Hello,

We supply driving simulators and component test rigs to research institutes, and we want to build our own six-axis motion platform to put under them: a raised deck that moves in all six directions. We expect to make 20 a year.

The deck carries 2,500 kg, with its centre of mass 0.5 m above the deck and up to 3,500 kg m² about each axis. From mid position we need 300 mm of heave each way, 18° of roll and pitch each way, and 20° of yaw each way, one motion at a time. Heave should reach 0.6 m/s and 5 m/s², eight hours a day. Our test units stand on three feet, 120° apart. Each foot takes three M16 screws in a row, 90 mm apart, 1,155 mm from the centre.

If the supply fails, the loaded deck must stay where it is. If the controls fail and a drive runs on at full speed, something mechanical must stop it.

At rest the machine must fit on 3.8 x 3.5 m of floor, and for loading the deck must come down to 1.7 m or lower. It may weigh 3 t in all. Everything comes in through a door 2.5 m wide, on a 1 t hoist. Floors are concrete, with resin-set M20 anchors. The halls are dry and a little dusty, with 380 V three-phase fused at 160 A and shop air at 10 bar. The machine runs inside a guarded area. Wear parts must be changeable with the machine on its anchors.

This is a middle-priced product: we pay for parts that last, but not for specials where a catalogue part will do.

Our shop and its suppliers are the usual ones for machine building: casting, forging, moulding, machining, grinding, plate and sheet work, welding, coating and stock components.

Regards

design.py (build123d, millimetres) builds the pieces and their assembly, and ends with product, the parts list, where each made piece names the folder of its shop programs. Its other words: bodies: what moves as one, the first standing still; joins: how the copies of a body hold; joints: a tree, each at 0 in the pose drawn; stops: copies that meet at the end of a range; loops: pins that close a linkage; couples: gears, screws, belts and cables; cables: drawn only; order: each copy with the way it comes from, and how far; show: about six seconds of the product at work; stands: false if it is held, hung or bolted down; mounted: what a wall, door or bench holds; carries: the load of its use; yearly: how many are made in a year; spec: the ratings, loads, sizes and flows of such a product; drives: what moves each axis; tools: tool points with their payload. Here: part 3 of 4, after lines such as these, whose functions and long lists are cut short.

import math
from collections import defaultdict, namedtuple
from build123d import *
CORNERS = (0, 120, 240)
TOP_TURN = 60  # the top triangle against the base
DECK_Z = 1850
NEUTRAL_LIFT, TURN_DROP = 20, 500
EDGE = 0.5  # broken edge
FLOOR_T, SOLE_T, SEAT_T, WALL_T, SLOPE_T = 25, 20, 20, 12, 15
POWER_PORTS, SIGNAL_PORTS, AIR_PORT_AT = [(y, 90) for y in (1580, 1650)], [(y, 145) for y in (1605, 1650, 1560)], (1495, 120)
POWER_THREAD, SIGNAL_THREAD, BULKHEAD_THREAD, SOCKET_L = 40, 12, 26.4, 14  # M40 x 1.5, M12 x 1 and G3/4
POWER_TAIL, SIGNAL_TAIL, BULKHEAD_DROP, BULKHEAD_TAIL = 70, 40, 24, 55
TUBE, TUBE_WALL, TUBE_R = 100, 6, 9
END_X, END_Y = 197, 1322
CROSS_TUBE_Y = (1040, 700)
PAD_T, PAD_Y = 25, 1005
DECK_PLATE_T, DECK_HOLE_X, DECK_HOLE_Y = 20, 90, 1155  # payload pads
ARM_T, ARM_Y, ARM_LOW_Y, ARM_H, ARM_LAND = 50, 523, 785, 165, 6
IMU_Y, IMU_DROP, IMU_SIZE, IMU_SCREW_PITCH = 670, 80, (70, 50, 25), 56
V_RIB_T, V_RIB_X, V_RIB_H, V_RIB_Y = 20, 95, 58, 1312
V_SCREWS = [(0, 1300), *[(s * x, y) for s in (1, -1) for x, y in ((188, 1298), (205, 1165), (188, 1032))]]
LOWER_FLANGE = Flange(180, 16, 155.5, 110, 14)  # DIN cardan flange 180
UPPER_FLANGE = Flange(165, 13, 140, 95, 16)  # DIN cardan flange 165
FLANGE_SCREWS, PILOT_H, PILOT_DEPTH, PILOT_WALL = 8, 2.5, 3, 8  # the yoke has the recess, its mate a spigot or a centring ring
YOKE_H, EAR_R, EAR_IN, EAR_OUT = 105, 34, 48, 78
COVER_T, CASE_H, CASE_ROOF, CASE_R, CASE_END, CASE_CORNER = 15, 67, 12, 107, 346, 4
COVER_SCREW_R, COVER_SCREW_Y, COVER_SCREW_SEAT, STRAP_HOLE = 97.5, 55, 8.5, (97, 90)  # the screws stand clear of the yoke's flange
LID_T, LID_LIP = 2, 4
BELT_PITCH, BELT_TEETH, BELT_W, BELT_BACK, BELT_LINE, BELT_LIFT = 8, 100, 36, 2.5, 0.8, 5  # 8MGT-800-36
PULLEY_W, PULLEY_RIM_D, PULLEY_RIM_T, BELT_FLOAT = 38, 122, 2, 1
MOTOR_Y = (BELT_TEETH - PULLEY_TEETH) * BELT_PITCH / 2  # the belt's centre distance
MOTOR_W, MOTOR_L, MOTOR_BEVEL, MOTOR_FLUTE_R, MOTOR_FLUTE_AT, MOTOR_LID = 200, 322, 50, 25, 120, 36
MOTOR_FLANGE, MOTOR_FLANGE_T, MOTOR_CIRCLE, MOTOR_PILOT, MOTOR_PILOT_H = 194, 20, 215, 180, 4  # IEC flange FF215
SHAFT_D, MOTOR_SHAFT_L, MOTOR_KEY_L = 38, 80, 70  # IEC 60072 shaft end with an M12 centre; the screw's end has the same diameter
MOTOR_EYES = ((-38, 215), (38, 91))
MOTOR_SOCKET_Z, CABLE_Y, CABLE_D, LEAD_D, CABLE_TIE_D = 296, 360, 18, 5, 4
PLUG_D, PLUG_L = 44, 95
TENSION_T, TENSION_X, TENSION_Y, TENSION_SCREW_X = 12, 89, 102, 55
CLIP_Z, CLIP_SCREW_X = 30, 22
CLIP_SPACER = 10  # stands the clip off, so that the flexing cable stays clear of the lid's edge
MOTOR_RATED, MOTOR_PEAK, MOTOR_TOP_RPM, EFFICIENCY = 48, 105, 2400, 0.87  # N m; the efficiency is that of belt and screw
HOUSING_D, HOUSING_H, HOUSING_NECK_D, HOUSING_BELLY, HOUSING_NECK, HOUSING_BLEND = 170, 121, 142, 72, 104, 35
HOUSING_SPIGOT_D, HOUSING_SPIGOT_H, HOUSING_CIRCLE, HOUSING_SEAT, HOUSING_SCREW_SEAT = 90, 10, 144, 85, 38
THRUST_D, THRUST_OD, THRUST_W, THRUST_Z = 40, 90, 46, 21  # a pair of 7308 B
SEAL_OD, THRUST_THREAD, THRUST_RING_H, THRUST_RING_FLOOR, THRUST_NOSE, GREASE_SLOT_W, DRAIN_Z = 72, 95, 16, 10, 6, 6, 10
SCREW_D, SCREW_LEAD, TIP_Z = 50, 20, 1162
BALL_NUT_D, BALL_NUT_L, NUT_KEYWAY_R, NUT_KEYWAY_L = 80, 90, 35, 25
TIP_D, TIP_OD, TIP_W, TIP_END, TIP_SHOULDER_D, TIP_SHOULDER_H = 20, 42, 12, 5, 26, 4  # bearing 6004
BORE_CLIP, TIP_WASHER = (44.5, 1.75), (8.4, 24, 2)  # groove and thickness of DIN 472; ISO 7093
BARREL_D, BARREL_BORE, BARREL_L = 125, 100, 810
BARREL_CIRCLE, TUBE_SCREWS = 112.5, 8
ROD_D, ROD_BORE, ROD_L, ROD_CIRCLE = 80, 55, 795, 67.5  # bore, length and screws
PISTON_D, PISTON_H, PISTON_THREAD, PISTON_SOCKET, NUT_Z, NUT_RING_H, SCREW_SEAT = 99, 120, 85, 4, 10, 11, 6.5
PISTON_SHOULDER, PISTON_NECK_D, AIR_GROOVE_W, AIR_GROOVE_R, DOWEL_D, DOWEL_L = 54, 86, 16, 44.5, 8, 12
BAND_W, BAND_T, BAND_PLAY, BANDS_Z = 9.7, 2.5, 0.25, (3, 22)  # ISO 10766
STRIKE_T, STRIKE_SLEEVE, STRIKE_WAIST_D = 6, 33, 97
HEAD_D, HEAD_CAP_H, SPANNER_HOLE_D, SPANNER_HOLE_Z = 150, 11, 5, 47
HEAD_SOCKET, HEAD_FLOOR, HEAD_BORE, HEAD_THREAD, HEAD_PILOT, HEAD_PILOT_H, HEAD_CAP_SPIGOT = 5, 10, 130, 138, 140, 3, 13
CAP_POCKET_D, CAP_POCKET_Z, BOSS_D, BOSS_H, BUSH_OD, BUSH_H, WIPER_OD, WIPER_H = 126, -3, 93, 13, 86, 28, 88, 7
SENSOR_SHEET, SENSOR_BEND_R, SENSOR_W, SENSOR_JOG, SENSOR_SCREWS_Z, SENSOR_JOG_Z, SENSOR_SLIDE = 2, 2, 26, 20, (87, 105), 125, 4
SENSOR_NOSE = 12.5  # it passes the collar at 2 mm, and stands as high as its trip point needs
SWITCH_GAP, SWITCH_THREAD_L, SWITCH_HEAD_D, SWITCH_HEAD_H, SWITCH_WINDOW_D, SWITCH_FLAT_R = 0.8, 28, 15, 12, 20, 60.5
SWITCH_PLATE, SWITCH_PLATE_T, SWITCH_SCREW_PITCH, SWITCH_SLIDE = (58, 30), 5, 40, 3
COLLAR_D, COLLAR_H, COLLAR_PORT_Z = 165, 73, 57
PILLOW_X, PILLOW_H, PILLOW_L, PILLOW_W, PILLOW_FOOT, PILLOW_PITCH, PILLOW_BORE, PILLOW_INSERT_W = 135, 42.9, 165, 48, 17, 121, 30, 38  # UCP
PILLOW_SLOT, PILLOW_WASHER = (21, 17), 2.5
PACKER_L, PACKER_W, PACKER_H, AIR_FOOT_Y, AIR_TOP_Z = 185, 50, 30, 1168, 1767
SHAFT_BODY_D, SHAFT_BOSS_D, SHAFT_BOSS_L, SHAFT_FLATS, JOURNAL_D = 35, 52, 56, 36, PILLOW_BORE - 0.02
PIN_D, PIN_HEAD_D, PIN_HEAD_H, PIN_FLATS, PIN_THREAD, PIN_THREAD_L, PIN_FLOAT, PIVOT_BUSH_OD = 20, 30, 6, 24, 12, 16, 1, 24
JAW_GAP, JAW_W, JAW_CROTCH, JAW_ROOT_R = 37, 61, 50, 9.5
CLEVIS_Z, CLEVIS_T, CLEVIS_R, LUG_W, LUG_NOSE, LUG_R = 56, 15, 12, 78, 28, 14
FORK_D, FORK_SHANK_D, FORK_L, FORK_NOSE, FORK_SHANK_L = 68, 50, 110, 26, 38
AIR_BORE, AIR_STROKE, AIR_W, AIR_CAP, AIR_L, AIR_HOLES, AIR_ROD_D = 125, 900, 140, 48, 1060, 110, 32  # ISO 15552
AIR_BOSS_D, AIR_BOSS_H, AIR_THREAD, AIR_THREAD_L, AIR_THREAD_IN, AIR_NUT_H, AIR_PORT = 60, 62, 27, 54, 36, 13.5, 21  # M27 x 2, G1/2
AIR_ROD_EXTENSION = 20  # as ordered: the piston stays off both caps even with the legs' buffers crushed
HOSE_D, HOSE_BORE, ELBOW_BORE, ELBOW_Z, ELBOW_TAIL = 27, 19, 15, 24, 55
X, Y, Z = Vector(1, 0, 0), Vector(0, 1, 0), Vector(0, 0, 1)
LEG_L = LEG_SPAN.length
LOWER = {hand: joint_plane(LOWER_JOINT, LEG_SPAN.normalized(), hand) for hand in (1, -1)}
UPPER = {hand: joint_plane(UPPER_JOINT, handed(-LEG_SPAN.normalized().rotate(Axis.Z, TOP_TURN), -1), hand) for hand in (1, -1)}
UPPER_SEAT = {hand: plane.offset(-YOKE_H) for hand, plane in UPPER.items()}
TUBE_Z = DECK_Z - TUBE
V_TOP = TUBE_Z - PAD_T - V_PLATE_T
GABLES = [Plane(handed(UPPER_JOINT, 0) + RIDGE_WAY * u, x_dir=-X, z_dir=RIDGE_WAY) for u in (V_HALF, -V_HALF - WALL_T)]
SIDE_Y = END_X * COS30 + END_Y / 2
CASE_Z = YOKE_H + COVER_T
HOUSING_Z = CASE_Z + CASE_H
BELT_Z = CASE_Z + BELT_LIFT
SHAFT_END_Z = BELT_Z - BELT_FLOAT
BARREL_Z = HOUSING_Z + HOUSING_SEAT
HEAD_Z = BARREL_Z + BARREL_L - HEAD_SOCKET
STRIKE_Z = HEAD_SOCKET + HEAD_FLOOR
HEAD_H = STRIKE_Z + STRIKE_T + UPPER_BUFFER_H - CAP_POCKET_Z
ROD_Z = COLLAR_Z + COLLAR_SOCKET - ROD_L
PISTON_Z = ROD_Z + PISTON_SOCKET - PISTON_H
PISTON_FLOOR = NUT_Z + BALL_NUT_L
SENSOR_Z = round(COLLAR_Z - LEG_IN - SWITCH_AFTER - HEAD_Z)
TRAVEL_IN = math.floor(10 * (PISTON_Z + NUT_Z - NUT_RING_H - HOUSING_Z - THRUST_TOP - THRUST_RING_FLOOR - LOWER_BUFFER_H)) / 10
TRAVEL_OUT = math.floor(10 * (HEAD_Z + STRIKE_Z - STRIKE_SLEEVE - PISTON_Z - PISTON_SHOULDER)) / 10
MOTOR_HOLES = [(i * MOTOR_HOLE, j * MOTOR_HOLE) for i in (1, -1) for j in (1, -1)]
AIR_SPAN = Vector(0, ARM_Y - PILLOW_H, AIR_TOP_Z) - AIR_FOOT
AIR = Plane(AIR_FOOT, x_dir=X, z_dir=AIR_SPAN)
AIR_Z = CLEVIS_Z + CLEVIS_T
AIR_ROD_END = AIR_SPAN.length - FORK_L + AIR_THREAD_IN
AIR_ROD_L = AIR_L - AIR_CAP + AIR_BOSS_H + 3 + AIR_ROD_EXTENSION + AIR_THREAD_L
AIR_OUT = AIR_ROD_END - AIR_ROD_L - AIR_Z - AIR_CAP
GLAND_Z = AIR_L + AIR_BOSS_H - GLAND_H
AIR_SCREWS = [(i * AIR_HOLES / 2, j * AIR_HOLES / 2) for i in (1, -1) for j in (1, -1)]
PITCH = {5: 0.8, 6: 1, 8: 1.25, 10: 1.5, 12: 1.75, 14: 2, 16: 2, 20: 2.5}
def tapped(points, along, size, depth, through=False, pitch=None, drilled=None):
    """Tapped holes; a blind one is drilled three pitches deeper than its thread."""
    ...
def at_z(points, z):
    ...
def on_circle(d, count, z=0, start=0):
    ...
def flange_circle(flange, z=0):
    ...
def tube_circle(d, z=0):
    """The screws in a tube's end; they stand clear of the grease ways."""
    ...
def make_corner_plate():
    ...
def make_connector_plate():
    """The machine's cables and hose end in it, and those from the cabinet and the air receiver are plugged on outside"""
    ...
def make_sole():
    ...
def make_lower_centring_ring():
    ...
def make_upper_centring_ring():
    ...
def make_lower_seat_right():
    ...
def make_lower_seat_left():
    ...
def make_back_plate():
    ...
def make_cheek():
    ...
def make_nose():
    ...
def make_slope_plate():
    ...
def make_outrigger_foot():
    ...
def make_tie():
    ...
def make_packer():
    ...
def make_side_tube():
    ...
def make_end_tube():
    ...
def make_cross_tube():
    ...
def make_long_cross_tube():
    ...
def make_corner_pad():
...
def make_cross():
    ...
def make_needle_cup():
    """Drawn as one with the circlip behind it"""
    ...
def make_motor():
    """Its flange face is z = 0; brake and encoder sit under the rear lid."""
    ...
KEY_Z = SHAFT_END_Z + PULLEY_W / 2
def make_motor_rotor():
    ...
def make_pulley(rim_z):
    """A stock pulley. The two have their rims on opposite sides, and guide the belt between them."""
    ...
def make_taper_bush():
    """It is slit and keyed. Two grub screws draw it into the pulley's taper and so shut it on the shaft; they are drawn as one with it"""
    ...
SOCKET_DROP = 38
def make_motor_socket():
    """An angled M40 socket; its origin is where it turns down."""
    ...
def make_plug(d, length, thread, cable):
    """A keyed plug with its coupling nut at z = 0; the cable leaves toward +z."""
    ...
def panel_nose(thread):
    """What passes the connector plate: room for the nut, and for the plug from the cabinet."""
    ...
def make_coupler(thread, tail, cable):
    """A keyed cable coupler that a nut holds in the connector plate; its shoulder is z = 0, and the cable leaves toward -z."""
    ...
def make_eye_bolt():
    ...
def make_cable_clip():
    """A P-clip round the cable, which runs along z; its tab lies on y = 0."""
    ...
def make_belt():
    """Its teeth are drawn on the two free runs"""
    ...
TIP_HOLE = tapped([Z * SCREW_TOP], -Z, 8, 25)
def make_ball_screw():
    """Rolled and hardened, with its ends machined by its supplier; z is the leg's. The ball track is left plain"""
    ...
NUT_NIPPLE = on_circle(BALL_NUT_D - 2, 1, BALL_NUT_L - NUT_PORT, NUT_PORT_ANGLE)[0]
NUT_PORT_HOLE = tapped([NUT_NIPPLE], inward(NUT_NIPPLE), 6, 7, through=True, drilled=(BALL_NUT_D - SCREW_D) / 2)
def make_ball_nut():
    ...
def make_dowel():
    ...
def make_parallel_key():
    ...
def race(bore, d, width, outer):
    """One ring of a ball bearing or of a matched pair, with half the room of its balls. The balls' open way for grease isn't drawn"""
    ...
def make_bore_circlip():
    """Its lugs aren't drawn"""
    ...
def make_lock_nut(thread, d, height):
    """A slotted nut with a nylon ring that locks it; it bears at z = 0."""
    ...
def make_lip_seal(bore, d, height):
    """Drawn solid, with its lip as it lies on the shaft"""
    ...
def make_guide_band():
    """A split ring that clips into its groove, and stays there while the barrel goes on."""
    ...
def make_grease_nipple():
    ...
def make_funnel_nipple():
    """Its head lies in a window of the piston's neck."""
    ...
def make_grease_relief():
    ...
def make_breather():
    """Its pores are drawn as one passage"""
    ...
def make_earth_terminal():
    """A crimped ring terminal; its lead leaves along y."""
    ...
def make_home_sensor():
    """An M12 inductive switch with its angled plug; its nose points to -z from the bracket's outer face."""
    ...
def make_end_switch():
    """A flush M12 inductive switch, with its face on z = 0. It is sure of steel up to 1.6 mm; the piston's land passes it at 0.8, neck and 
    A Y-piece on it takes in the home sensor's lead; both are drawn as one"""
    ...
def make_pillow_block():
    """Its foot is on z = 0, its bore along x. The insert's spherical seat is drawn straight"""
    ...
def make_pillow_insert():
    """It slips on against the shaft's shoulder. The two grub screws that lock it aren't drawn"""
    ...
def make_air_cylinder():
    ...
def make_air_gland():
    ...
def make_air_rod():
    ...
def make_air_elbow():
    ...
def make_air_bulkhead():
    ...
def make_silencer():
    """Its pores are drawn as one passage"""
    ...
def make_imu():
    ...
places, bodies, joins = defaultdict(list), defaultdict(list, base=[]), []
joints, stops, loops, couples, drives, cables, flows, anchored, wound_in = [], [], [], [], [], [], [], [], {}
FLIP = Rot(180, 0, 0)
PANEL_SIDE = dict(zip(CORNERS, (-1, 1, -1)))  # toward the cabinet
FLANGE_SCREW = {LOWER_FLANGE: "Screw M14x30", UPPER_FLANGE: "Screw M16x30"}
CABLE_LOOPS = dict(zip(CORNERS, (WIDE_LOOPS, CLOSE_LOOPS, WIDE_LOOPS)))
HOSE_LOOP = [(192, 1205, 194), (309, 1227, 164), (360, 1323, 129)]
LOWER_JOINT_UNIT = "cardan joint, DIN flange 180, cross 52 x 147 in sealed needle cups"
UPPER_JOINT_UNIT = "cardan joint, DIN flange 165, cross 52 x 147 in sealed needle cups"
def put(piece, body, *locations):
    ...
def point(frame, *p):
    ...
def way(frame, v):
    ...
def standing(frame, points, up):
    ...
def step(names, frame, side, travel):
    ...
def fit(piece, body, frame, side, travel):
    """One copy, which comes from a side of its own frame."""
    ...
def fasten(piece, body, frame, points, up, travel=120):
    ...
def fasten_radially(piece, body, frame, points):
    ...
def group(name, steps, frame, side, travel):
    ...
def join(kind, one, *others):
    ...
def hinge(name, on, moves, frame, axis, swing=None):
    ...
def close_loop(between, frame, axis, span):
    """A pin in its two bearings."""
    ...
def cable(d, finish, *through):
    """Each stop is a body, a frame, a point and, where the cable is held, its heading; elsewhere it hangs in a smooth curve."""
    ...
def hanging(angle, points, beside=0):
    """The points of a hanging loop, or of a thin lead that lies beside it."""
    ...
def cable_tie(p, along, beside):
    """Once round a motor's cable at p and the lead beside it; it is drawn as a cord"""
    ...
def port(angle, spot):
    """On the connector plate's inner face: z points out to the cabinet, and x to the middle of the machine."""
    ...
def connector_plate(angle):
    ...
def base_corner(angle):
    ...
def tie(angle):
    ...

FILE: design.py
def top_frame():
    """The weldment, then the three V brackets and the inertial unit."""
    middle = TUBE_Z + TUBE / 2
    corners, sides = ([Rot(0, 0, angle + turn) for angle in CORNERS] for turn in (-TOP_TURN, 0))
    side_tubes = [fit("Side tube", "deck", at * Pos(0, SIDE_Y - TUBE / 2, middle), Z, 150) for at in sides]
    steps, brackets = list(side_tubes), []
    for k, at in enumerate(corners):
        end = fit("End tube", "deck", at * Pos(0, END_Y - TUBE / 2, middle), Z, 150)
        crosses = [fit(piece, "deck", at * Pos(0, y, middle) * Rot(0, 0, 180), Z, 150) for piece, y in zip(("Cross tube", "Long cross tube"), CROSS_TUBE_Y)]
        deck = fit("Deck plate", "deck", at * Pos(0, 0, DECK_Z - DECK_PLATE_T), Z, 150)
        pad = fit("Corner pad", "deck", at * Pos(0, 0, TUBE_Z - PAD_T), -Z, 150)
        for side in (side_tubes[k], side_tubes[k - 1]):
            join("weld", side, end, *crosses, pad)
        join("weld", end, deck, pad)
        join("weld", crosses[0], deck)
        steps += [end, *crosses, deck, pad]
        top = fit("V plate", "deck", at * Pos(0, 0, V_TOP), Z, 100)
        seats = [fit(f"Upper seat {side}", "deck", at * UPPER_SEAT[hand].location, Z, 200) for side, hand in (("right", 1), ("left", -1))]
        gables = [step(put(piece, "deck", at * plane.location), at, -Z + Y * s, 250) for piece, plane,
                  s in zip(("Outer gable", "Inner gable"), GABLES, (1, -1))]
        ribs = step(put("V rib", "deck", *[at * Pos(s * V_RIB_X - V_RIB_T / 2, 0, 0) * V_RIB.location for s in (1, -1)]), at, Y, 150)
        join("weld", top, *seats, *gables, ribs)
        join("weld", *seats)
        join("weld", gables[0], *seats, ribs)
        join("weld", gables[1], *seats)
        brackets += [*group(f"V bracket {k + 1}", [top, *seats, *gables, ribs], at, -Z, 250),
                     fasten("Screw M16x40", "deck", at, at_z(V_SCREWS, V_TOP), -Z, 250)]
    for at, side in zip(sides, side_tubes):
        arms = step(put("Hanger arm", "deck", *[at * arm_place(s) for s in (1, -1)]), at, -Z, 250)
        join("weld", side, arms)
        steps.append(arms)
    imu = arm_place(-1) * Pos(IMU_Y - ARM_Y, -IMU_DROP, ARM_T)
    sensing = [fit("Inertial unit", "deck", imu, -Y, 200), fasten("Screw M5x35", "deck", imu, [(s * IMU_SCREW_PITCH / 2, 0, IMU_SIZE[2]) for s in (1, -1)],
        Z, 60),
               fasten("Signal plug", "deck", imu, [(0, -IMU_SIZE[1] / 2, IMU_SIZE[2] / 2)], -Y, 200)]
    # From the deck to the air cylinder its lead is a spiral cord that stretches 600 mm; it is drawn straight
    behind = [("air 1 barrel", AIR.location, (0, AIR_W / 2 + LEAD_D, z), -Z) for z in (AIR_L - 200, AIR_Z + 250)]
    cable(LEAD_D, "black rubber", ("deck", imu, (0, -IMU_SIZE[1] / 2 - SIGNAL_PLUG_L, IMU_SIZE[2] / 2), -Y), ("deck", Location(), (0, IMU_Y + 30, V_TOP - 150)),
          ("air 1 barrel", AIR.location, (0, AIR_W + 40, AIR_L + 100)), *behind, *hanging(0, HOSE_LOOP, HOSE_D / 2 + LEAD_D),
          *hanging(0, [(340, 1440, 160), (295, 1525, 152)]), ("base", port(0, SIGNAL_PORTS[2]), -Z * SIGNAL_TAIL, Z))
    return [*steps, *brackets, *sensing]


def arm_place(side):
    return Plane((side * PILLOW_X - ARM_T / 2, ARM_Y, DECK_Z), x_dir=Y, z_dir=X).location


def cardan(size, at, fixed, cross, leg):
    """Both yokes, the cross and its cups."""
    names = [*put(f"{size} yoke", fixed, at * Pos(0, 0, -YOKE_H)), *put(f"{size} yoke", leg, at * Pos(0, 0, YOKE_H) * FLIP * Rot(0, 0, 90)),
             *put(f"{size} cross", cross, at)]
    for body, axis in ((fixed, Y), (leg, X)):
        names += put(f"{size} needle cup", body, *[at * Plane((0, 0, 0), z_dir=axis * s).location for s in (1, -1)])
    return names


def flange_screws(flange, body, face, on_bracket=False):
    """Each goes in under the yoke's ears from the side; on a bracket it comes along the ridge, clear of floor and deck."""
    piece, steps = FLANGE_SCREW[flange], []
    ridge = Vector(way(face, Y))
    free = math.copysign(1, ridge.Z * way(face, Z)[2])
    for p in flange_circle(flange, flange.t):
        lift, out = way(face, Z * (2 * flange.screw + 3)), Vector(way(face, Vector(p.X, p.Y).normalized()))
        away = ridge * free if p.Y * free > -flange.circle / 4 else Vector(ridge.X, ridge.Y) * -free
        moves = [out * 30, away * 400] if on_bracket else [out * 100]
        steps.append({"put": put(piece, body, face * Pos(p)), "path": [lift, *[[round(c, 3) for c in move] for move in moves]]})
    return steps


def rod_frame(tube, collar_at):
    """The rod is fixed to the upper joint: of the eight ways that its screws allow, the one that lies nearest to the barrel's."""
    x, pitch = Vector(way(tube.inverse() * collar_at, X)), 360 / TUBE_SCREWS
    return tube * Rot(0, 0, math.degrees(math.atan2(x.Y, x.X)) % pitch - pitch / 2)


def ram(name, at, rod_at):
    """Rod, piston and ball screw, built on the bench. The two cardan joints hold the rod against the screw's torque, so the barrel needs no key.
    As the deck tilts and yaws, the nut turns up to 26 degrees on its screw; the controller takes that off the leg's length, at one lead a turn."""
    rod, screw, tip = f"{name} rod", f"{name} screw", f"{name} tip"
    piston_at, tip_at = rod_at * Pos(0, 0, PISTON_Z), at * Pos(0, 0, TIP_Z)
    nut_at = piston_at * Pos(0, 0, NUT_Z)
    unit = [*put("Ball screw", screw, at), *put("Ball nut", rod, nut_at)]
    couples.append({"follows": screw, "drive": f"{name}.slide", "ratio": -360 / SCREW_LEAD, "between": unit, "unit": True})
    hinge(tip, screw, tip, tip_at, Z)
    races = [*put("Tip bearing outer", tip, tip_at), *put("Tip bearing inner", screw, tip_at)]
    guide = [fit("Tip guide", tip, tip_at, Z, 60), step(races, at, Z, 60), fit("Bore circlip", tip, tip_at * Pos(0, 0, TIP_W), Z, 30)]
    spindle = [step(unit, at, Z, 100), *group(tip, guide, at, Z, 60), fit("Tip washer", screw, tip_at * Pos(0, 0, TIP_W), Z, 30),
               fasten("Screw M8x25", screw, tip_at, [Z * (TIP_W + TIP_WASHER[2])], Z, 60)]
    piston = fit("Piston", rod, piston_at, -Z, 100)
    dowels = fasten_radially("Dowel", rod, piston_at, on_circle(2 * NUT_KEYWAY_R, 2, DOWEL_Z))
    join("press", piston, *dowels)
    return [
        fit("Rod", rod, rod_at * Pos(0, 0, ROD_Z), Z, 100), piston,
        fasten("Screw M6x20", rod, piston_at, tube_circle(ROD_CIRCLE, PISTON_FLOOR + SCREW_SEAT), -Z, 150),
        *group(f"{name} spindle", spindle, at, -Z, 550), *dowels, fit("Nut ring", rod, nut_at * Pos(0, 0, -NUT_RING_H), -Z, 600),
        *fasten_radially("Funnel nipple", rod, nut_at, [NUT_NIPPLE]),
        *[{"put": put("Guide band", rod, piston_at * Pos(0, 0, z + 0.1) * Rot(0, 0, 45)), "in_place": "opened"} for z in BANDS_Z],
    ]


def end_switch(name, seat):
    barrel = f"{name} barrel"
    bench = [fit("End switch", barrel, seat * Pos(0, 0, SWITCH_FACE), Z, 60), fit("Sensor nut", barrel, seat * Pos(0, 0, SWITCH_PLATE_T), -Z, 60),
             fit("Switch plate", barrel, seat, -Z, 60)]
    return [*group(f"{name} end switch", bench, seat, Z, 60), fasten("Screw M5x12", barrel, seat, at_z(SWITCH_SCREWS, SWITCH_PLATE_T), Z, 60)]

def cylinder(name, at, tube, rod_at):
    """From the thrust bearing up to the head."""
    barrel, screw = f"{name} barrel", f"{name} screw"
    housing_at, barrel_at, head_at = at * Pos(0, 0, HOUSING_Z), tube * Pos(0, 0, BARREL_Z), tube * Pos(0, 0, HEAD_Z)
    thrust_at, cap_at = housing_at * Pos(0, 0, THRUST_Z), head_at * Pos(0, 0, HEAD_H)
    bracket_at = head_at * Plane((-HEAD_D / 2, 0, 0), x_dir=Z, z_dir=-X).location
    sensor_at = bracket_at * Pos(SENSOR_Z, 0, SENSOR_JOG + SENSOR_SHEET)
    housing, clamp = fit("Bearing housing", barrel, housing_at, Z, 100), fit("Thrust ring", barrel, thrust_at * Pos(0, 0, THRUST_W), Z, 100)
    races = [*put("Thrust bearing outer", barrel, thrust_at), *put("Thrust bearing inner", screw, thrust_at)]
    low_buffer = fit("Lower buffer", barrel, thrust_at * Pos(0, 0, THRUST_W + THRUST_RING_FLOOR), Z, 100)
    seal = fit("Shaft seal", barrel, housing_at * Pos(0, 0, -HOUSING_SPIGOT_H), -Z, 100)
    cap, bush = fit("Head cap", barrel, cap_at, Z, 50), fit("Rod bush", barrel, cap_at * Pos(0, 0, BUSH_Z), -Z, 60)
    wiper = fit("Rod wiper", barrel, cap_at * Pos(0, 0, HEAD_CAP_H - WIPER_H), Z, 30)
    join("press", housing, seal)
    join("press", cap, bush, wiper)
    join("glue", clamp, low_buffer)
    return [
        housing, step(races, at, Z, 150), clamp, low_buffer,
        *group(f"{name} ram", ram(name, at, rod_at), at, Z, 300),
        fit("Lock nut M40", screw, thrust_at * FLIP, Z, 120), seal, fit("Parallel key", screw, at * Pos(0, 0, KEY_Z), X, 120),
        fit("Barrel", barrel, barrel_at, Z, 1350),
        fasten("Screw M6x60", barrel, housing_at, tube_circle(BARREL_CIRCLE, HOUSING_SCREW_SEAT), -Z, 200),
        fit("Barrel head", barrel, head_at, Z, 500), fasten("Screw M6x16", barrel, head_at, tube_circle(BARREL_CIRCLE, STRIKE_Z - SCREW_SEAT), Z, 600),
        fit("Strike ring", barrel, head_at * Pos(0, 0, STRIKE_Z), Z, 500), fit("Upper buffer", barrel, head_at * Pos(0, 0, STRIKE_Z + STRIKE_T), Z, 500),
        *group(f"{name} cap", [cap, bush, wiper], at, Z, 450), fasten("Grease nipple", barrel, cap_at, [CAP_NIPPLE], -CAP_WAY, 60),
        fit("Sensor bracket", barrel, bracket_at, Z, 60), fasten("Screw M5x8", barrel, bracket_at, [(z, 0, SENSOR_SHEET) for z in SENSOR_SCREWS_Z], Z, 60),
        fit("Home sensor", barrel, sensor_at, Z, 60),
        {"put": put("Sensor nut", barrel, sensor_at * Pos(0, 0, -SENSOR_SHEET) * FLIP), "path": [way(sensor_at, -Z * 14), way(sensor_at, Y * 120)]},
        *fasten_radially("Breather", barrel, barrel_at, BREATHERS), *fasten_radially("Grease nipple", barrel, barrel_at, [BARREL_NIPPLE]),
        *end_switch(name, barrel_at * SWITCH_SEAT.location),
        *fasten_radially("Grease nipple", barrel, housing_at, HOUSING_NIPPLES), *fasten_radially("Grease relief", barrel, housing_at, [HOUSING_DRAIN]),
    ]


def collar(name, collar_at):
    rod = f"{name} rod"
    return [fit("Collar", rod, collar_at, Z, 100), fasten("Screw M6x25", rod, collar_at, COLLAR_SCREWS, Z),
            *fasten_radially("Breather", rod, collar_at, [COLLAR_BREATHER])]


def pulley(piece, body, at, shaft):
    unit = [*put(piece, body, at), *put(f"{piece} bush", body, at)]
    joins.append([unit[1], shaft, "clamp"])
    return step(unit, at, -Z, 100)


def belt_drive(name, at):
    """The belt pulls 1.8 kN at the motor's peak, and up to 2.6 kN when the leg runs into a buffer. It is gauged under the lid, which carries no load.
    Five legs don't hold the deck. So to change a belt, the payload is taken off, the air is let out, and the service strut is bolted
    beside the leg into the M10 holes of its two seats. The leg is then slung, its cover is unscrewed and stays on the cardan joint,
    and the leg is wound in clear of it."""
    barrel, screw, rotor = f"{name} barrel", f"{name} screw", f"{name} motor"
    case_at, motor_at, lid_at = at * Pos(0, 0, CASE_Z), at * Pos(0, MOTOR_Y, HOUSING_Z), at * Pos(0, 0, YOKE_H - LID_T)
    socket_at = motor_at * Pos(0, CABLE_Y - MOTOR_Y, MOTOR_SOCKET_Z)
    motor = [*put("Servo motor", barrel, motor_at), *put("Motor rotor", rotor, motor_at), *put("Motor socket", barrel, socket_at)]
    driving = pulley("Motor pulley", rotor, at * Pos(0, MOTOR_Y, SHAFT_END_Z), motor[1])
    driven = pulley("Screw pulley", screw, at * Pos(0, 0, SHAFT_END_Z), next(copy for copy in bodies[screw] if copy.startswith("Ball screw")))
    belt = fit("Toothed belt", barrel, at * Pos(0, 0, BELT_Z), -Z, 100)
    couples.append({"follows": rotor, "drive": screw, "between": [driving["put"][0], driven["put"][0]], "belt": belt["put"][0]})
    drives.append({"joint": f"{name}.slide", "by": motor[:2], "rated": THRUST_RATED, "peak": THRUST_PEAK, "speed": LEG_SPEED, "brake": True})
    return [
        fit("Belt case", barrel, case_at, -Z, 120), fasten("Screw M8x25", barrel, case_at, at_z(HOUSING_SCREWS, CASE_H - CASE_ROOF), -Z),
        fit("Tension plate", barrel, motor_at * Pos(0, 0, -CASE_ROOF - TENSION_T), -Z, 100),
        step(motor, at, Z, 1700), fasten("Washer M12", barrel, motor_at, at_z(MOTOR_HOLES, MOTOR_FLANGE_T), Z, 400),
        fasten("Screw M12x45", barrel, motor_at, at_z(MOTOR_HOLES, MOTOR_FLANGE_T + 2.5), Z, 400),
        driven, belt, driving,
        fasten("Tension screw", barrel, case_at, [(s * TENSION_SCREW_X, CASE_END, TENSION_Z) for s in (1, -1)], Y),
        fit("Belt cover", barrel, at * Pos(0, 0, YOKE_H), -Z, 60), fasten("Screw M8x25", barrel, at, at_z(COVER_SCREWS, YOKE_H + COVER_SCREW_SEAT), -Z),
        fasten("Screw M6x80", barrel, case_at, at_z(CORNER_SCREWS, CASE_H), Z, 450),
        fit("Belt lid", barrel, lid_at, -Z, 60), fasten("Screw M6x10", barrel, lid_at, at_z(LID_SCREWS, 0), -Z),
        step(put("Eye bolt", barrel, *[motor_at * Plane((x, MOTOR_W / 2, z), x_dir=X, z_dir=Y).location for x, z in MOTOR_EYES]), at, Y, 100),
        {"put": put("Power plug", barrel, *standing(socket_at, [-Z * SOCKET_DROP], -Z)), "path": [way(at, -Z * 20), way(at, Y * 150)]},
        fasten("Clip spacer", barrel, case_at, [(CLIP_SCREW_X, CASE_END, CLIP_Z)], Y, 60),
        fit("Cable clip", barrel, case_at * Pos(0, CASE_END + CLIP_SPACER, CLIP_Z), Y, 60),
        fasten("Screw M6x25", barrel, case_at, [(CLIP_SCREW_X, CASE_END + CLIP_SPACER + 3, CLIP_Z)], Y),
    ]


def leg_cables(name, angle, hand, at, tube):
    """The motor's hybrid cable, and the sensors' lead, which is tied to it from the clip on."""
    barrel, far, x = f"{name} barrel", hand != PANEL_SIDE[angle], -hand
    loop = CABLE_LOOPS[angle][far]
    through_the_clip = [(barrel, at, (0, CABLE_Y + CLIP_SPACER, CASE_Z + CLIP_Z + s * 20), -Z) for s in (1, -1)]
    cable(CABLE_D, "#f08020 rubber", (barrel, at, (0, CABLE_Y, HOUSING_Z + MOTOR_SOCKET_Z - SOCKET_DROP - PLUG_L), -Z), *through_the_clip,
          *hanging(angle, loop), ("base", port(angle, POWER_PORTS[far]), -Z * POWER_TAIL, Z))
    power = cables[-1]["through"][-1 - len(loop):-1]
    switch = SWITCH_SEAT.from_local_coords((0, 0, SWITCH_FACE + SWITCH_THREAD_L + SWITCH_HEAD_H / 2)) + Z * BARREL_Z
    sensor_r = HEAD_D / 2 + SENSOR_JOG + SENSOR_SHEET + 32
    cable(LEAD_D, "black rubber", (barrel, tube, (-sensor_r, 0, HEAD_Z + SENSOR_Z - 24), -Z), (barrel, tube, switch - X * SWITCH_HEAD_H / 2, X))
    down_the_barrel = [(barrel, at, (x * (BARREL_D / 2 + LEAD_D), 0, z), -Z) for z in (HEAD_Z - 300, BARREL_Z + 260)]
    along_the_case = [(barrel, at, (x * CASE_R, y, HOUSING_Z + MOTOR_FLANGE_T + LEAD_D), Y) for y in (MOTOR_Y - 70, MOTOR_Y + 70)]
    cable(LEAD_D, "black rubber", (barrel, tube, switch - Z * SWITCH_HEAD_D / 2, -Z), *down_the_barrel, (barrel, at, (x * HOUSING_D / 2, 40, BARREL_Z + 30)), *along_the_case,
          (barrel, at, (x * 60, CABLE_Y + CLIP_SPACER - LEAD_D, HOUSING_Z + 15)),
          (barrel, at, (0, 2 * CABLE_Y + CLIP_SPACER - CASE_END + LEAD_D / 2, CASE_Z + CLIP_Z), -Z),
          *hanging(angle, loop, (CABLE_D + LEAD_D) / 2), ("base", port(angle, SIGNAL_PORTS[far]), -Z * SIGNAL_TAIL, Z))
    lead = cables[-1]["through"][-1 - len(loop):-1]
    for (_, p, along), (_, beside, _) in list(zip(power, lead))[::2]:
        cable_tie(Vector(p), Vector(along), Vector(beside))


def leg_ends(angle, hand):
    return Rot(0, 0, angle) * LOWER[hand].location, Rot(0, 0, angle - TOP_TURN * hand) * UPPER[-hand].location


def leg(number, angle, hand):
    """Gives the steps that build a leg and stand it on its corner, and those that bolt it to the deck."""
    name = f"leg {number}"
    at, top = leg_ends(angle, hand)
    tube = at * Rot(0, 0, 90 - 90 * hand)  # the sensors face the neighbouring leg
    collar_at = top * Pos(0, 0, YOKE_H + COLLAR_H) * FLIP * Rot(0, 0, hand * 360 / FLANGE_SCREWS)  # its breather stays clear of the home sensor
    barrel, rod = f"{name} barrel", f"{name} rod"
    hinge(f"{name} lower roll", "base", f"{name} lower cross", at, Y, CARDAN_SWING)
    hinge(f"{name} lower pitch", f"{name} lower cross", barrel, at, X, CARDAN_SWING)
    joints.append({"name": name, "type": "turn-slide", "on": barrel, "moves": rod, "at": point(at, 0, 0, HEAD_Z), "axis": way(at, Z),
                   "range": {"slide": [-TRAVEL_IN, TRAVEL_OUT], "turn": [-ROD_TWIST, ROD_TWIST]}})
    stops.extend({"joint": f"{name}.slide", "at": end, "between": [f"{piece}-{number}" for piece in pair]}
                 for end, pair in ((-TRAVEL_IN, ("Nut ring", "Lower buffer")), (TRAVEL_OUT, ("Piston", "Strike ring"))))
    hinge(f"{name} screw", barrel, f"{name} screw", at * Pos(0, 0, HOUSING_Z + THRUST_Z), Z)
    hinge(f"{name} motor", barrel, f"{name} motor", at * Pos(0, MOTOR_Y, HOUSING_Z), Z)
    hinge(f"{name} upper pitch", rod, f"{name} upper cross", top, X, CARDAN_SWING)
    if number == 1:
        hinge(f"{name} upper roll", f"{name} upper cross", "deck", top, Y, CARDAN_SWING)
    else:
        close_loop([f"{name} upper cross", "deck"], top, Y, EAR_IN + EAR_OUT)
    upper_joint = step(cardan("Upper", top, "deck", f"{name} upper cross", rod), at, Z, 100)
    upper_ring = fit("Upper centring ring", "deck", top * Pos(0, 0, -YOKE_H - PILOT_H), -Z, 60)
    bench = [
        *cylinder(name, at, tube, rod_frame(tube, collar_at)), *belt_drive(name, at), *collar(name, collar_at),
        fit("Lower centring ring", barrel, at * Pos(0, 0, YOKE_H - PILOT_H), -Z, 60),
        step(cardan("Lower", at, "base", f"{name} lower cross", barrel), at, -Z, 100), *flange_screws(LOWER_FLANGE, barrel, at * Pos(0, 0, YOKE_H) * FLIP),
        upper_joint, *flange_screws(UPPER_FLANGE, rod, top * Pos(0, 0, YOKE_H) * FLIP), upper_ring,
    ]
    for copy in (*bodies[rod], *upper_joint["put"], *upper_ring["put"]):
        wound_in[copy] = way(at, -Z * WOUND_IN)
    standing_up = [fit("Lower centring ring", "base", at * Pos(0, 0, -YOKE_H - PILOT_DEPTH), Z, 100), *group(name, bench, at, Z, 400),
                   *flange_screws(LOWER_FLANGE, "base", at * Pos(0, 0, -YOKE_H), on_bracket=True)]
    leg_cables(name, angle, hand, at, tube)
    return standing_up, flange_screws(UPPER_FLANGE, "deck", top * Pos(0, 0, -YOKE_H), on_bracket=True)


def air_pivot(at, body, jaw, frame_body, feet):
    """A cross shaft in its two pillow blocks, and the pin that joins a jaw to it."""
    shaft = fit("Cross shaft", body, at * Rot(0, 90, 0), Z, 100)
    bush = fasten("Pivot bush", body, at, [-Y * SHAFT_FLATS / 2], Y)
    join("press", shaft, bush)
    bearings = []
    for s, foot in zip((1, -1), feet):
        insert = put("Pillow insert", body, at * Pos(s * PILLOW_X, 0, 0) * Rot(0, 90, 0))
        bearings.append(step([*put("Pillow block", frame_body, foot), *insert], at, X * s, 100))
    shoulder = Y * (JAW_W / 2 - PIN_L)
    pin = [fasten("Pivot pin", jaw, at, [Y * JAW_W / 2], -Y), fasten("Washer M12", jaw, at, [shoulder], -Y),
           fasten("Lock nut M12", jaw, at, [shoulder - Y * 2.5], -Y), fasten("Grease nipple", jaw, at, [Y * (JAW_W / 2 + PIN_HEAD_H)], Y, 60)]
    pin[0]["from"] = way(at, Y)
    return [shaft, bush, *bearings], pin


def air_cylinder(number, angle):
    name, corner, side = f"air {number}", Rot(0, 0, angle), PANEL_SIDE[angle]
    at = corner * AIR.location
    top, barrel_at, barrel, rod = at * Pos(0, 0, AIR_SPAN.length), at * Pos(0, 0, AIR_Z), f"{name} barrel", f"{name} rod"
    hinge(f"{name} lower pitch", "base", f"{name} lower shaft", at, X, PIVOT_SWING)
    hinge(f"{name} lower roll", f"{name} lower shaft", barrel, at, Y, PIVOT_SWING)
    joints.append({"name": name, "type": "turn-slide", "on": barrel, "moves": rod, "at": point(barrel_at, 0, 0, AIR_L), "axis": way(at, Z),
                   "range": {"slide": [-math.floor(AIR_OUT), math.floor(AIR_STROKE - AIR_OUT)], "turn": [-ROD_TWIST, ROD_TWIST]}})
    hinge(f"{name} upper roll", rod, f"{name} upper shaft", top, Y, PIVOT_SWING)
    close_loop([f"{name} upper shaft", "deck"], top, X, 2 * PILLOW_X)
    low_feet = [corner * Pos(s * PILLOW_X, AIR_FOOT_Y, FLOOR_T + PACKER_H) for s in (1, -1)]
    high_feet = [corner * Plane((s * PILLOW_X, ARM_Y, AIR_TOP_Z), x_dir=X, z_dir=-Y).location for s in (1, -1)]
    low_shaft, low_pin = air_pivot(at, f"{name} lower shaft", barrel, "base", low_feet)
    high_shaft, high_pin = air_pivot(top, f"{name} upper shaft", rod, "deck", high_feet)
    unit = [*put("Air cylinder", barrel, barrel_at), *put("Air gland", barrel, barrel_at * Pos(0, 0, GLAND_Z)),
            *put("Air rod", rod, at * Pos(0, 0, AIR_ROD_END - AIR_ROD_L))]
    elbow_at = barrel_at * Plane((0, AIR_W / 2, AIR_CAP / 2), x_dir=X * side, z_dir=Y).location
    clevis = fit("Clevis plate", barrel, at * Pos(0, 0, CLEVIS_Z), -Z, 60)
    lugs = step(put("Clevis lug", barrel, *[at * Pos(0, y, 0) * Plane.XZ.location for y in (JAW_W / 2, -JAW_GAP / 2)]), at, -Z, 60)
    join("weld", clevis, lugs)
    joins.append([*unit[:2], "press"])
    bench = [
        step(unit, at, Z, 100), fit("Air elbow", barrel, elbow_at, Z, 60), fasten("Silencer", barrel, barrel_at, [(0, AIR_W / 2, AIR_L - AIR_CAP / 2)], Y),
        *group(f"{name} clevis", [clevis, lugs], at, -Z, 60), fasten("Screw M12x30", barrel, at, at_z(AIR_SCREWS, CLEVIS_Z), -Z),
        fit("Rod nut", rod, top * Pos(0, 0, -FORK_L - AIR_NUT_H), Z, 100), fit("Rod fork", rod, top * Rot(0, 180, 0), -Z, 100),
        *group(f"{name} lower pivot", low_shaft, at, -Z, 150), *low_pin, *group(f"{name} upper pivot", high_shaft, at, Z, 150), *high_pin,
    ]
    holes = [Vector(0, s * PILLOW_PITCH / 2, PILLOW_FOOT) for s in (1, -1)]
    flows.append({"of": "air", "bar": AIR_BAR, "in": point(elbow_at, ELBOW_TAIL - 2, 0, ELBOW_Z), "out": point(barrel_at, 0, 0, AIR_CAP + 20), "bore": ELBOW_BORE - 1})
    cable(HOSE_D, "black rubber", (barrel, elbow_at, (ELBOW_TAIL, 0, ELBOW_Z), X), *hanging(angle, HOSE_LOOP),
          ("base", port(angle, AIR_PORT_AT), (BULKHEAD_TAIL, 0, -BULKHEAD_DROP), -X))
    return [
        step(put("Packer", "base", *[foot * Pos(0, 0, -PACKER_H) for foot in low_feet]), corner, -Y, 300), *group(name, bench, corner, -Y, 350),
        *[fasten(piece, body, foot, [p + Z * lift for p in holes], Z)
          for body, feet, screw in (("base", low_feet, "Screw M14x70"), ("deck", high_feet, "Screw M14x40")) for foot in feet
          for piece, lift in (("Washer M14", 0), (screw, PILLOW_WASHER))],
    ]


THRUST_RATED, THRUST_PEAK = (round(2000 * math.pi * EFFICIENCY * torque / SCREW_LEAD, -2) for torque in (MOTOR_RATED, MOTOR_PEAK))
LEG_SPEED = MOTOR_TOP_RPM / 60 * SCREW_LEAD
ROD_END_LOAD = 78000  # N: covers the loaded deck's share of the blow when the two legs of a corner run into their buffers, 75 kN inward and 70 outward
CARDAN_SWING, PIVOT_SWING, ROD_TWIST, SIGNAL_PLUG_L, AIR_BAR, PAYLOAD_KG, WOUND_IN = 40, 26, 60, 45, 8, 2500, 20
# Socket head screws are class 12.9. They, the threaded rings and the head cap are set with thread locker.
# Each leg is slung round its barrel, and then held at its lean by a lock strap from the M10 holes of its seat to those of its cover.
# The deck is set on three stands with the legs wound in; one leg after the other is wound out until its centring ring enters its seat.
order = [s for stage in (base_corner, tie, connector_plate) for angle in CORNERS for s in stage(angle)]
legs = [leg(2 * k + j + 1, angle, hand) for k, angle in enumerate(CORNERS) for j, hand in enumerate((1, -1))]
order += [s for standing_up, _ in legs for s in standing_up]
order += group("deck", top_frame(), Location(), Z, 400)
order[-1]["aside"] = wound_in
order += [s for _, bolting in legs for s in bolting]
order += [s for k, angle in enumerate(CORNERS) for s in air_cylinder(k + 1, angle)]


def strokes(shift=(0, 0, 0), turn=(0, 0, 0)):
    """What each leg does to shift the deck from neutral, and to turn it."""
    middle = Pos(0, 0, DECK_Z - TURN_DROP)
    deck = Pos(Vector(shift) + Z * NEUTRAL_LIFT) * middle * Rot(*turn) * middle.inverse()
    spans = [(deck * top).position - at.position for at, top in (leg_ends(angle, hand) for angle in CORNERS for hand in (1, -1))]
    return {f"leg {k + 1}.slide": round(span.length - LEG_L, 1) for k, span in enumerate(spans)}


def copies(piece, shape):
    return [place * shape for place in places[piece]]


if __name__ == "__main__":
    assembly = Compound(children=[
        *copies("Corner plate", make_corner_plate()),  # Corner plate
        *copies("Sole", make_sole()),  # Sole
        *copies("Lower seat right", make_lower_seat_right()),  # Lower seat right
        *copies("Lower seat left", make_lower_seat_left()),  # Lower seat left
        *copies("Back plate", make_back_plate()),  # Back plate
        *copies("Cheek", make_cheek()),  # Cheek
        *copies("Nose", make_nose()),  # Nose
        *copies("Slope plate", make_slope_plate()),  # Slope plate
        *copies("Outrigger foot", make_outrigger_foot()),  # Outrigger foot
        *copies("V plate", make_v_plate()),  # V plate
        *copies("Upper seat right", make_upper_seat_right()),  # Upper seat right
        *copies("Upper seat left", make_upper_seat_left()),  # Upper seat left
        *copies("Outer gable", make_outer_gable()),  # Outer gable
        *copies("Inner gable", make_inner_gable()),  # Inner gable
        *copies("V rib", make_v_rib()),  # V rib
        *copies("Barrel", make_barrel()),  # Barrel
        *copies("Tie", make_tie()),  # Tie
        *copies("Packer", make_packer()),  # Packer
        *copies("Side tube", make_side_tube()),  # Side tube
        *copies("End tube", make_end_tube()),  # End tube
        *copies("Cross tube", make_cross_tube()),  # Cross tube
        *copies("Long cross tube", make_long_cross_tube()),  # Long cross tube
        *copies("Corner pad", make_corner_pad()),  # Corner pad
        *copies("Deck plate", make_deck_plate()),  # Deck plate
        *copies("Hanger arm", make_hanger_arm()),  # Hanger arm
        *copies("Belt cover", make_belt_cover()),  # Belt cover
        *copies("Belt lid", make_belt_lid()),  # Belt lid
        *copies("Connector plate", make_connector_plate()),  # Connector plate
        *copies("Clevis plate", make_clevis_plate()),  # Clevis plate
        *copies("Clevis lug", make_clevis_lug()),  # Clevis lug
        *copies("Belt case", make_belt_case()),  # Belt case
        *copies("Tension plate", make_tension_plate()),  # Tension plate
        *copies("Lower centring ring", make_lower_centring_ring()),  # Lower centring ring
        *copies("Upper centring ring", make_upper_centring_ring()),  # Upper centring ring
        *copies("Barrel head", make_barrel_head()),  # Barrel head
        *copies("Head cap", make_head_cap()),  # Head cap
        *copies("Strike ring", make_strike_ring()),  # Strike ring
        *copies("Cross shaft", make_cross_shaft()),  # Cross shaft
        *copies("Bearing housing", make_bearing_housing()),  # Bearing housing
        *copies("Thrust ring", make_thrust_ring()),  # Thrust ring
        *copies("Rod", make_rod()),  # Rod
        *copies("Nut ring", make_nut_ring()),  # Nut ring
        *copies("Piston", make_piston()),  # Piston
        *copies("Collar", make_collar()),  # Collar
        *copies("Switch plate", make_switch_plate()),  # Switch plate
        *copies("Rod bush", make_rod_bush()),  # Rod bush
        *copies("Pivot bush", make_pivot_bush()),  # Pivot bush
        *copies("Lower buffer", make_lower_buffer()),  # Lower buffer
        *copies("Upper buffer", make_upper_buffer()),  # Upper buffer
        *copies("Tip guide", make_tip_guide()),  # Tip guide
        *copies("Sensor bracket", make_sensor_bracket()),  # Sensor bracket
        *copies("Pivot pin", make_pivot_pin()),  # Pivot pin
        *copies("Rod fork", make_rod_fork()),  # Rod fork
        *copies("Lower yoke", make_yoke(LOWER_FLANGE)),  # Lower yoke
        *copies("Lower cross", make_cross()),  # Lower cross
        *copies("Lower needle cup", make_needle_cup()),  # Lower needle cup
        *copies("Upper yoke", make_yoke(UPPER_FLANGE)),  # Upper yoke
        *copies("Upper cross", make_cross()),  # Upper cross
        *copies("Upper needle cup", make_needle_cup()),  # Upper needle cup
        *copies("Servo motor", make_motor()),  # Servo motor
        *copies("Motor rotor", make_motor_rotor()),  # Motor rotor
        *copies("Motor socket", make_motor_socket()),  # Motor socket
        *copies("Power plug", make_plug(PLUG_D, PLUG_L, POWER_THREAD, CABLE_D)),  # Power plug
        *copies("Signal plug", make_plug(17, SIGNAL_PLUG_L, SIGNAL_THREAD, LEAD_D)),  # Signal plug
        *copies("Power coupler", make_coupler(POWER_THREAD, POWER_TAIL, CABLE_D)),  # Power coupler
        *copies("Coupler nut", make_nut(POWER_THREAD, 46, 6)),  # Coupler nut
        *copies("Signal coupler", make_coupler(SIGNAL_THREAD, SIGNAL_TAIL, LEAD_D)),  # Signal coupler
        *copies("Eye bolt", make_eye_bolt()),  # Eye bolt
        *copies("Cable clip", make_cable_clip()),  # Cable clip
        *copies("Clip spacer", make_washer(6.4, 12, CLIP_SPACER)),  # Clip spacer
        *copies("Motor pulley", make_pulley(-PULLEY_RIM_T)),  # Motor pulley
        *copies("Motor pulley bush", make_taper_bush()),  # Motor pulley bush
        *copies("Screw pulley", make_pulley(PULLEY_W)),  # Screw pulley
        *copies("Screw pulley bush", make_taper_bush()),  # Screw pulley bush
        *copies("Toothed belt", make_belt()),  # Toothed belt
        *copies("Ball screw", make_ball_screw()),  # Ball screw
        *copies("Ball nut", make_ball_nut()),  # Ball nut
        *copies("Dowel", make_dowel()),  # Dowel
        *copies("Parallel key", make_parallel_key()),  # Parallel key
        *copies("Thrust bearing outer", race(THRUST_D, THRUST_OD, THRUST_W, outer=True)),  # Thrust bearing outer
        *copies("Thrust bearing inner", race(THRUST_D, THRUST_OD, THRUST_W, outer=False)),  # Thrust bearing inner
        *copies("Tip bearing outer", race(TIP_D, TIP_OD, TIP_W, outer=True)),  # Tip bearing outer
        *copies("Tip bearing inner", race(TIP_D, TIP_OD, TIP_W, outer=False)),  # Tip bearing inner
        *copies("Tip washer", make_washer(*TIP_WASHER)),  # Tip washer
        *copies("Bore circlip", make_bore_circlip()),  # Bore circlip
        *copies("Lock nut M40", make_lock_nut(THRUST_D, 56, 12.3)),  # Lock nut M40
        *copies("Shaft seal", make_lip_seal(SHAFT_D, SEAL_OD, HOUSING_SPIGOT_H)),  # Shaft seal
        *copies("Rod wiper", make_lip_seal(ROD_D, WIPER_OD, WIPER_H)),  # Rod wiper
        *copies("Guide band", make_guide_band()),  # Guide band
        *copies("Grease nipple", make_grease_nipple()),  # Grease nipple
        *copies("Funnel nipple", make_funnel_nipple()),  # Funnel nipple
        *copies("Grease relief", make_grease_relief()),  # Grease relief
        *copies("Breather", make_breather()),  # Breather
        *copies("Earth terminal", make_earth_terminal()),  # Earth terminal
        *copies("Earth nut", make_nut(6, 10, 5.2)),  # Earth nut
        *copies("Home sensor", make_home_sensor()),  # Home sensor
        *copies("Sensor nut", make_nut(12, 18, 6)),  # Sensor nut
        *copies("End switch", make_end_switch()),  # End switch
        *copies("Pillow block", make_pillow_block()),  # Pillow block
        *copies("Pillow insert", make_pillow_insert()),  # Pillow insert
        *copies("Air cylinder", make_air_cylinder()),  # Air cylinder
        *copies("Air gland", make_air_gland()),  # Air gland
        *copies("Air rod", make_air_rod()),  # Air rod
        *copies("Rod nut", make_nut(AIR_THREAD, 41, AIR_NUT_H)),  # Rod nut
        *copies("Air elbow", make_air_elbow()),  # Air elbow

        *copies("Silencer", make_silencer()),  # Silencer
        *copies("Air bulkhead", make_air_bulkhead()),  # Air bulkhead
        *copies("Bulkhead nut", make_nut(BULKHEAD_THREAD, 32, 6)),  # Bulkhead nut
        *copies("Inertial unit", make_imu()),  # Inertial unit
        *copies("Anchor stud", make_anchor_stud()),  # Anchor stud
        *copies("Nut M20", make_nut(20, 30, 18)),  # Nut M20
        *copies("Washer M20", make_washer(21, 37, 3)),  # Washer M20
        *copies("Washer M14", make_washer(15, 28, PILLOW_WASHER)),  # Washer M14
        *copies("Washer M12", make_washer(13, 24, 2.5)),  # Washer M12
        *copies("Lock nut M12", make_nut(12, 18, 10.8, collar=3.6)),  # Lock nut M12
        *copies("Tie bolt", make_tie_bolt()),  # Tie bolt
        *copies("Tension screw", make_cap_screw(6, 35)),  # Tension screw
        *copies("Screw M5x8", make_cap_screw(5, 8)),  # Screw M5x8
        *copies("Screw M5x12", make_cap_screw(5, 12)),  # Screw M5x12
        *copies("Screw M5x35", make_cap_screw(5, 35)),  # Screw M5x35
        *copies("Screw M6x10", make_cap_screw(6, 10)),  # Screw M6x10
        *copies("Screw M6x16", make_cap_screw(6, 16)),  # Screw M6x16
        *copies("Screw M6x20", make_cap_screw(6, 20)),  # Screw M6x20
        *copies("Screw M6x25", make_cap_screw(6, 25)),  # Screw M6x25
        *copies("Screw M6x60", make_cap_screw(6, 60)),  # Screw M6x60
        *copies("Screw M6x80", make_cap_screw(6, 80)),  # Screw M6x80
        *copies("Screw M8x25", make_cap_screw(8, 25)),  # Screw M8x25
        *copies("Screw M12x30", make_cap_screw(12, 30)),  # Screw M12x30
        *copies("Screw M12x45", make_cap_screw(12, 45)),  # Screw M12x45
        *copies("Screw M14x30", make_cap_screw(14, 30)),  # Screw M14x30
        *copies("Screw M14x40", make_cap_screw(14, 40)),  # Screw M14x40
        *copies("Screw M14x70", make_cap_screw(14, 70)),  # Screw M14x70
        *copies("Screw M16x30", make_cap_screw(16, 30)),  # Screw M16x30
        *copies("Screw M16x40", make_cap_screw(16, 40)),  # Screw M16x40
    ])

ORANGE, BLACK, S355, C45 = "#f47a10 paint", "#1c1c1e paint", "structural steel S355", "steel C45"
MOTOR_UNIT = (f"servo motor 400 V 7.5 kW, {MOTOR_RATED} N m and 24 A rated at 1500 rpm, {MOTOR_PEAK} N m and 52 A peak, {MOTOR_TOP_RPM} rpm at most, "
              "flange FF215, shaft 38 x 80, with 24 V holding brake of 90 N m, thermistor and multi-turn absolute encoder")
SCREW_UNIT = "ball screw 50 x 20 with cylindrical nut 80 x 90, two keyways and a grease port, 88 kN static"
PULLEY_UNIT = "toothed pulley 8MGT, 45 teeth, for a 36 belt, hard anodised, with taper bush 1615 bore 38, one rim on the {} side"
TIP_UNIT = "sealed ball bearing 6004-2RS"
AIR_UNIT = f"air cylinder ISO 15552, bore 125, stroke 900, 10 bar, with a rod extension of {AIR_ROD_EXTENSION}"
PILLOW_UNIT = "pillow block bearing UCP206"


def made(name, material, finish, *threads):
    return {name: {"folder": name.lower().replace(" ", "_"), "material": material, "finish": finish, **({"threads": list(threads)} if threads else {})}}


def bought(name, sold_as, finish, material=None, grams=None, threads=(), **more):
    given = {"material": material, "grams": grams, "threads": list(threads)}
    return {name: {"bought": sold_as, "finish": finish, **{k: v for k, v in given.items() if v}, **more}}


def thread(male, d, pitch, start, end):
    """Start and end are points, or heights on the z axis."""
    start, end = (list(p) if isinstance(p, Vector) else [0, 0, p] for p in (start, end))
    return {"male": male, "d": d, "pitch": pitch, "from": start, "to": end}


def tappings(holes):
    return [thread(False, h.tap, h.pitch, h.at, h.at + h.along * h.tap_depth) for h in holes]


product = {
    "name": "Six-axis electric motion platform, 2,500 kg",
    "yearly": 20,
    "pieces": {
        **made("Corner plate", S355, ORANGE),
        **made("Sole", S355, ORANGE),
        **made("Lower seat right", S355, ORANGE),
        **made("Lower seat left", S355, ORANGE),
        **made("Back plate", S355, ORANGE),
        **made("Cheek", S355, ORANGE),
        **made("Nose", S355, ORANGE),
        **made("Slope plate", S355, ORANGE),
        **made("Outrigger foot", S355, ORANGE),
        **made("V plate", S355, ORANGE),
        **made("Upper seat right", S355, ORANGE),
        **made("Upper seat left", S355, ORANGE),
        **made("Outer gable", S355, ORANGE),
        **made("Inner gable", S355, ORANGE),
        **made("V rib", S355, ORANGE),
        **made("Barrel", S355, ORANGE),
        **made("Tie", S355, BLACK),
        **made("Packer", S355, BLACK),
        **made("Side tube", S355, BLACK),
        **made("End tube", S355, BLACK),
        **made("Cross tube", S355, BLACK),
        **made("Long cross tube", S355, BLACK),
        **made("Corner pad", S355, BLACK),
        **made("Deck plate", S355, BLACK),
        **made("Hanger arm", S355, BLACK),
        **made("Belt cover", S355, BLACK),
        **made("Belt lid", S355, BLACK),
        **made("Connector plate", S355, "zinc steel"),
        **made("Clevis plate", S355, BLACK),
        **made("Clevis lug", S355, BLACK),
        **made("Belt case", "aluminium 6061-T6", BLACK),
        **made("Tension plate", S355, "zinc steel"),
        **made("Lower centring ring", C45, "blackened steel"),
        **made("Upper centring ring", C45, "blackened steel"),
        **made("Barrel head", C45, "blackened steel", thread(False, HEAD_THREAD, 1.5, HEAD_H - HEAD_PILOT_H - EDGE, HEAD_THREAD_Z)),
        **made("Head cap", C45, "blackened steel", thread(True, HEAD_THREAD, 1.5, -HEAD_CAP_SPIGOT, -HEAD_PILOT_H - 3)),
        **made("Strike ring", "alloy steel 42CrMo4", "blackened steel"),
        **made("Cross shaft", C45, "blackened steel"),
        **made("Bearing housing", C45, "blackened steel", thread(False, THRUST_THREAD, 2, HOUSING_SEAT, THRUST_GROOVE_TOP)),
        **made("Thrust ring", C45, "blackened steel", thread(True, THRUST_THREAD, 2, THRUST_NOSE, THRUST_RING_H)),
        **made("Rod", S355, "chrome"),
        **made("Nut ring", C45, "blackened steel", thread(True, PISTON_THREAD, 1.5, 0, NUT_RING_H - 2)),
        **made("Piston", C45, "blackened steel", thread(False, PISTON_THREAD, 1.5, 0, PISTON_THREAD_L)),
        **made("Collar", C45, "blackened steel"),
        **made("Switch plate", S355, "blackened steel"),
        **made("Rod bush", "phosphor bronze", "bronze"),
        **made("Pivot bush", "phosphor bronze", "bronze"),
        **made("Lower buffer", "TPU", "#b04828 rubber"),
        **made("Upper buffer", "TPU", "#b04828 rubber"),
        **made("Tip guide", "acetal (POM)", "white plastic"),
        **made("Sensor bracket", "stainless steel 304", "stainless steel"),
        **made("Pivot pin", "alloy steel 42CrMo4", "blackened steel", thread(True, PIN_THREAD, PITCH[PIN_THREAD], PIN_L + 4 + PIN_THREAD_L, PIN_L + 4)),
        **made("Rod fork", C45, "zinc steel", thread(False, AIR_THREAD, 2, FORK_L, FORK_L - FORK_THREAD_L)),
        **bought("Lower yoke", LOWER_JOINT_UNIT, "#5a5852 paint", C45),
        **bought("Lower cross", LOWER_JOINT_UNIT, "#45443f paint", "case-hardening steel 16MnCr5"),
        **bought("Lower needle cup", LOWER_JOINT_UNIT, "#6b6058 paint", "bearing steel 100Cr6"),
        **bought("Upper yoke", UPPER_JOINT_UNIT, "#5a5852 paint", C45),
        **bought("Upper cross", UPPER_JOINT_UNIT, "#45443f paint", "case-hardening steel 16MnCr5"),
        **bought("Upper needle cup", UPPER_JOINT_UNIT, "#6b6058 paint", "bearing steel 100Cr6"),
        **bought("Servo motor", MOTOR_UNIT, BLACK, "aluminium A380", 33000, tappings(tapped([(x, MOTOR_W / 2, z) for x, z in MOTOR_EYES], -Y, 8, 15))),
        **bought("Motor rotor", MOTOR_UNIT, "steel", C45, 12400, tappings(tapped([Z * -MOTOR_SHAFT_L], Z, 12, 28))),
        **bought("Motor socket", MOTOR_UNIT, "nickel", "zinc", 350, [thread(True, POWER_THREAD, 1.5, -SOCKET_DROP - SOCKET_L + 2, -SOCKET_DROP)]),
        **bought("Power plug", "M40 hybrid motor plug, keyed, 630 V 70 A", "nickel", "zinc", 380, [thread(False, POWER_THREAD, 1.5, 0, SOCKET_L - 1)]),
        **bought("Signal plug", "M12 sensor plug, A-coded", "black plastic", "PA6", 20, [thread(False, SIGNAL_THREAD, 1, 0, SOCKET_L - 1)]),
        **bought("Power coupler", "M40 hybrid motor coupler for panel mounting, keyed, 630 V 70 A", "nickel", "zinc", 350,
                 [thread(True, POWER_THREAD, 1.5, 0, panel_nose(POWER_THREAD))]),
        **bought("Coupler nut", "panel nut M40 x 1.5", "nickel", "brass C360", None, [thread(False, POWER_THREAD, 1.5, 0, 6)]),
        **bought("Signal coupler", "M12 sensor coupler for panel mounting, A-coded", "nickel", "brass C360", 30,
                 [thread(True, SIGNAL_THREAD, 1, 0, panel_nose(SIGNAL_THREAD))]),
        **bought("Eye bolt", "lifting eye bolt DIN 580 M8", "zinc steel", C45, 60, [thread(True, 8, 1.25, 0, -13)]),
        **bought("Cable clip", "rubber-lined P-clip 18", "zinc steel", "steel DC01", 25),
        **bought("Clip spacer", f"spacer sleeve 6.4 x 12 x {CLIP_SPACER}", "zinc steel", C45),
        **bought("Motor pulley", PULLEY_UNIT.format("bush"), "aluminium", "aluminium 6061-T6"),
        **bought("Motor pulley bush", PULLEY_UNIT.format("bush"), "blackened steel", "cast iron"),
        **bought("Screw pulley", PULLEY_UNIT.format("far"), "aluminium", "aluminium 6061-T6"),
        **bought("Screw pulley bush", PULLEY_UNIT.format("far"), "blackened steel", "cast iron"),
        **bought("Toothed belt", f"toothed belt {BELT_PITCH}MGT-{BELT_TEETH * BELT_PITCH}-{BELT_W}, polyurethane with carbon cords, working pull 3.8 kN",
                 "black rubber", "TPU", 135),
        **bought("Ball screw", SCREW_UNIT, "steel", "alloy steel 42CrMo4", None,
                 [thread(True, THRUST_D, 1.5, HOUSING_Z + 2, HOUSING_Z + THRUST_Z + 2), *tappings(TIP_HOLE)]),
        **bought("Ball nut", SCREW_UNIT, "steel", "bearing steel 100Cr6", None, tappings(NUT_PORT_HOLE)),
        **bought("Dowel", f"ISO2338 {DOWEL_D}x{DOWEL_L}", "steel"),
        **bought("Parallel key", "parallel key DIN 6885 A 10 x 8 x 32", "steel", C45),
        **bought("Thrust bearing outer", "angular contact ball bearing 7308 B, matched pair, back to back", "steel", "bearing steel 100Cr6"),
        **bought("Thrust bearing inner", "angular contact ball bearing 7308 B, matched pair, back to back", "steel", "bearing steel 100Cr6"),
        **bought("Tip bearing outer", TIP_UNIT, "steel", "bearing steel 100Cr6"),
        **bought("Tip bearing inner", TIP_UNIT, "steel", "bearing steel 100Cr6"),
        **bought("Tip washer", "large washer ISO 7093 M8", "zinc steel", C45),
        **bought("Bore circlip", "circlip DIN 472 42 x 1.75", "blackened steel", "spring steel", flexible=True),
        **bought("Lock nut M40", "self-locking slotted nut GUK M40 x 1.5", "steel", C45, None, [thread(False, THRUST_D, 1.5, 0, 12.3)]),
        **bought("Shaft seal", "radial shaft seal 38 x 72 x 10", "black rubber", "rubber NBR"),
        **bought("Rod wiper", "metal-cased rod wiper 80 x 88 x 7", "black rubber", "TPU"),
        **bought("Guide band", "piston guide tape 9.7 x 2.5, bronze-filled, pre-formed as a split ring for bore 100", "#c8b878 plastic", "PTFE"),
        **bought("Grease nipple", "grease nipple DIN 71412 A M6", "brass", "brass C360", None, [thread(True, 6, 1, 0, -5.5)]),
        **bought("Funnel nipple", "funnel grease nipple DIN 3405 A M6", "zinc steel", C45, None, [thread(True, 6, 1, 0, -5)]),
        **bought("Grease relief", "grease relief valve M6", "zinc steel", C45, None, [thread(True, 6, 1, 0, -5.5)]),
        **bought("Breather", "sintered breather M10 x 1", "brass", "brass C360", None, [thread(True, 10, 1, 0, -6)]),
        **bought("Earth terminal", "crimp ring terminal M6, 16 mm2", "nickel", "copper"),
        **bought("Earth nut", "ISO4032 M6", "zinc steel"),
        **bought("Home sensor", "inductive proximity switch M12, range 4 mm, 24 V PNP, with angled plug", "nickel", "brass C360", 45,
                 [thread(True, 12, 1, 0, -SENSOR_NOSE)]),
        **bought("Sensor nut", "ISO4035 M12x1", "nickel"),
        **bought("End switch", "inductive proximity switch M12, flush, short, range 2 mm, 24 V PNP, normally closed", "nickel", "brass C360", 30,
                 [thread(True, 12, 1, 0, SWITCH_THREAD_L)]),
        **bought("Pillow block", PILLOW_UNIT, "#1f2f6e paint", "cast iron", 950),
        **bought("Pillow insert", PILLOW_UNIT, "steel", "bearing steel 100Cr6", 320),
        **bought("Air cylinder", AIR_UNIT, "aluminium", "aluminium 6063-T6", 15000, tappings([
            *tapped(at_z(AIR_SCREWS, 0), Z, 12, 22), *tapped([(0, AIR_W / 2, z) for z in (AIR_CAP / 2, AIR_L - AIR_CAP / 2)], -Y, AIR_PORT, 14, pitch=1.814)])),
        **bought("Air gland", AIR_UNIT, "black plastic", "acetal (POM)"),
        **bought("Air rod", AIR_UNIT, "chrome", C45, 8500, [thread(True, AIR_THREAD, 2, AIR_ROD_L, AIR_ROD_L - AIR_THREAD_L)]),
        **bought("Rod nut", "piston rod nut M27 x 2", "zinc steel", C45, None, [thread(False, AIR_THREAD, 2, 0, AIR_NUT_H)]),
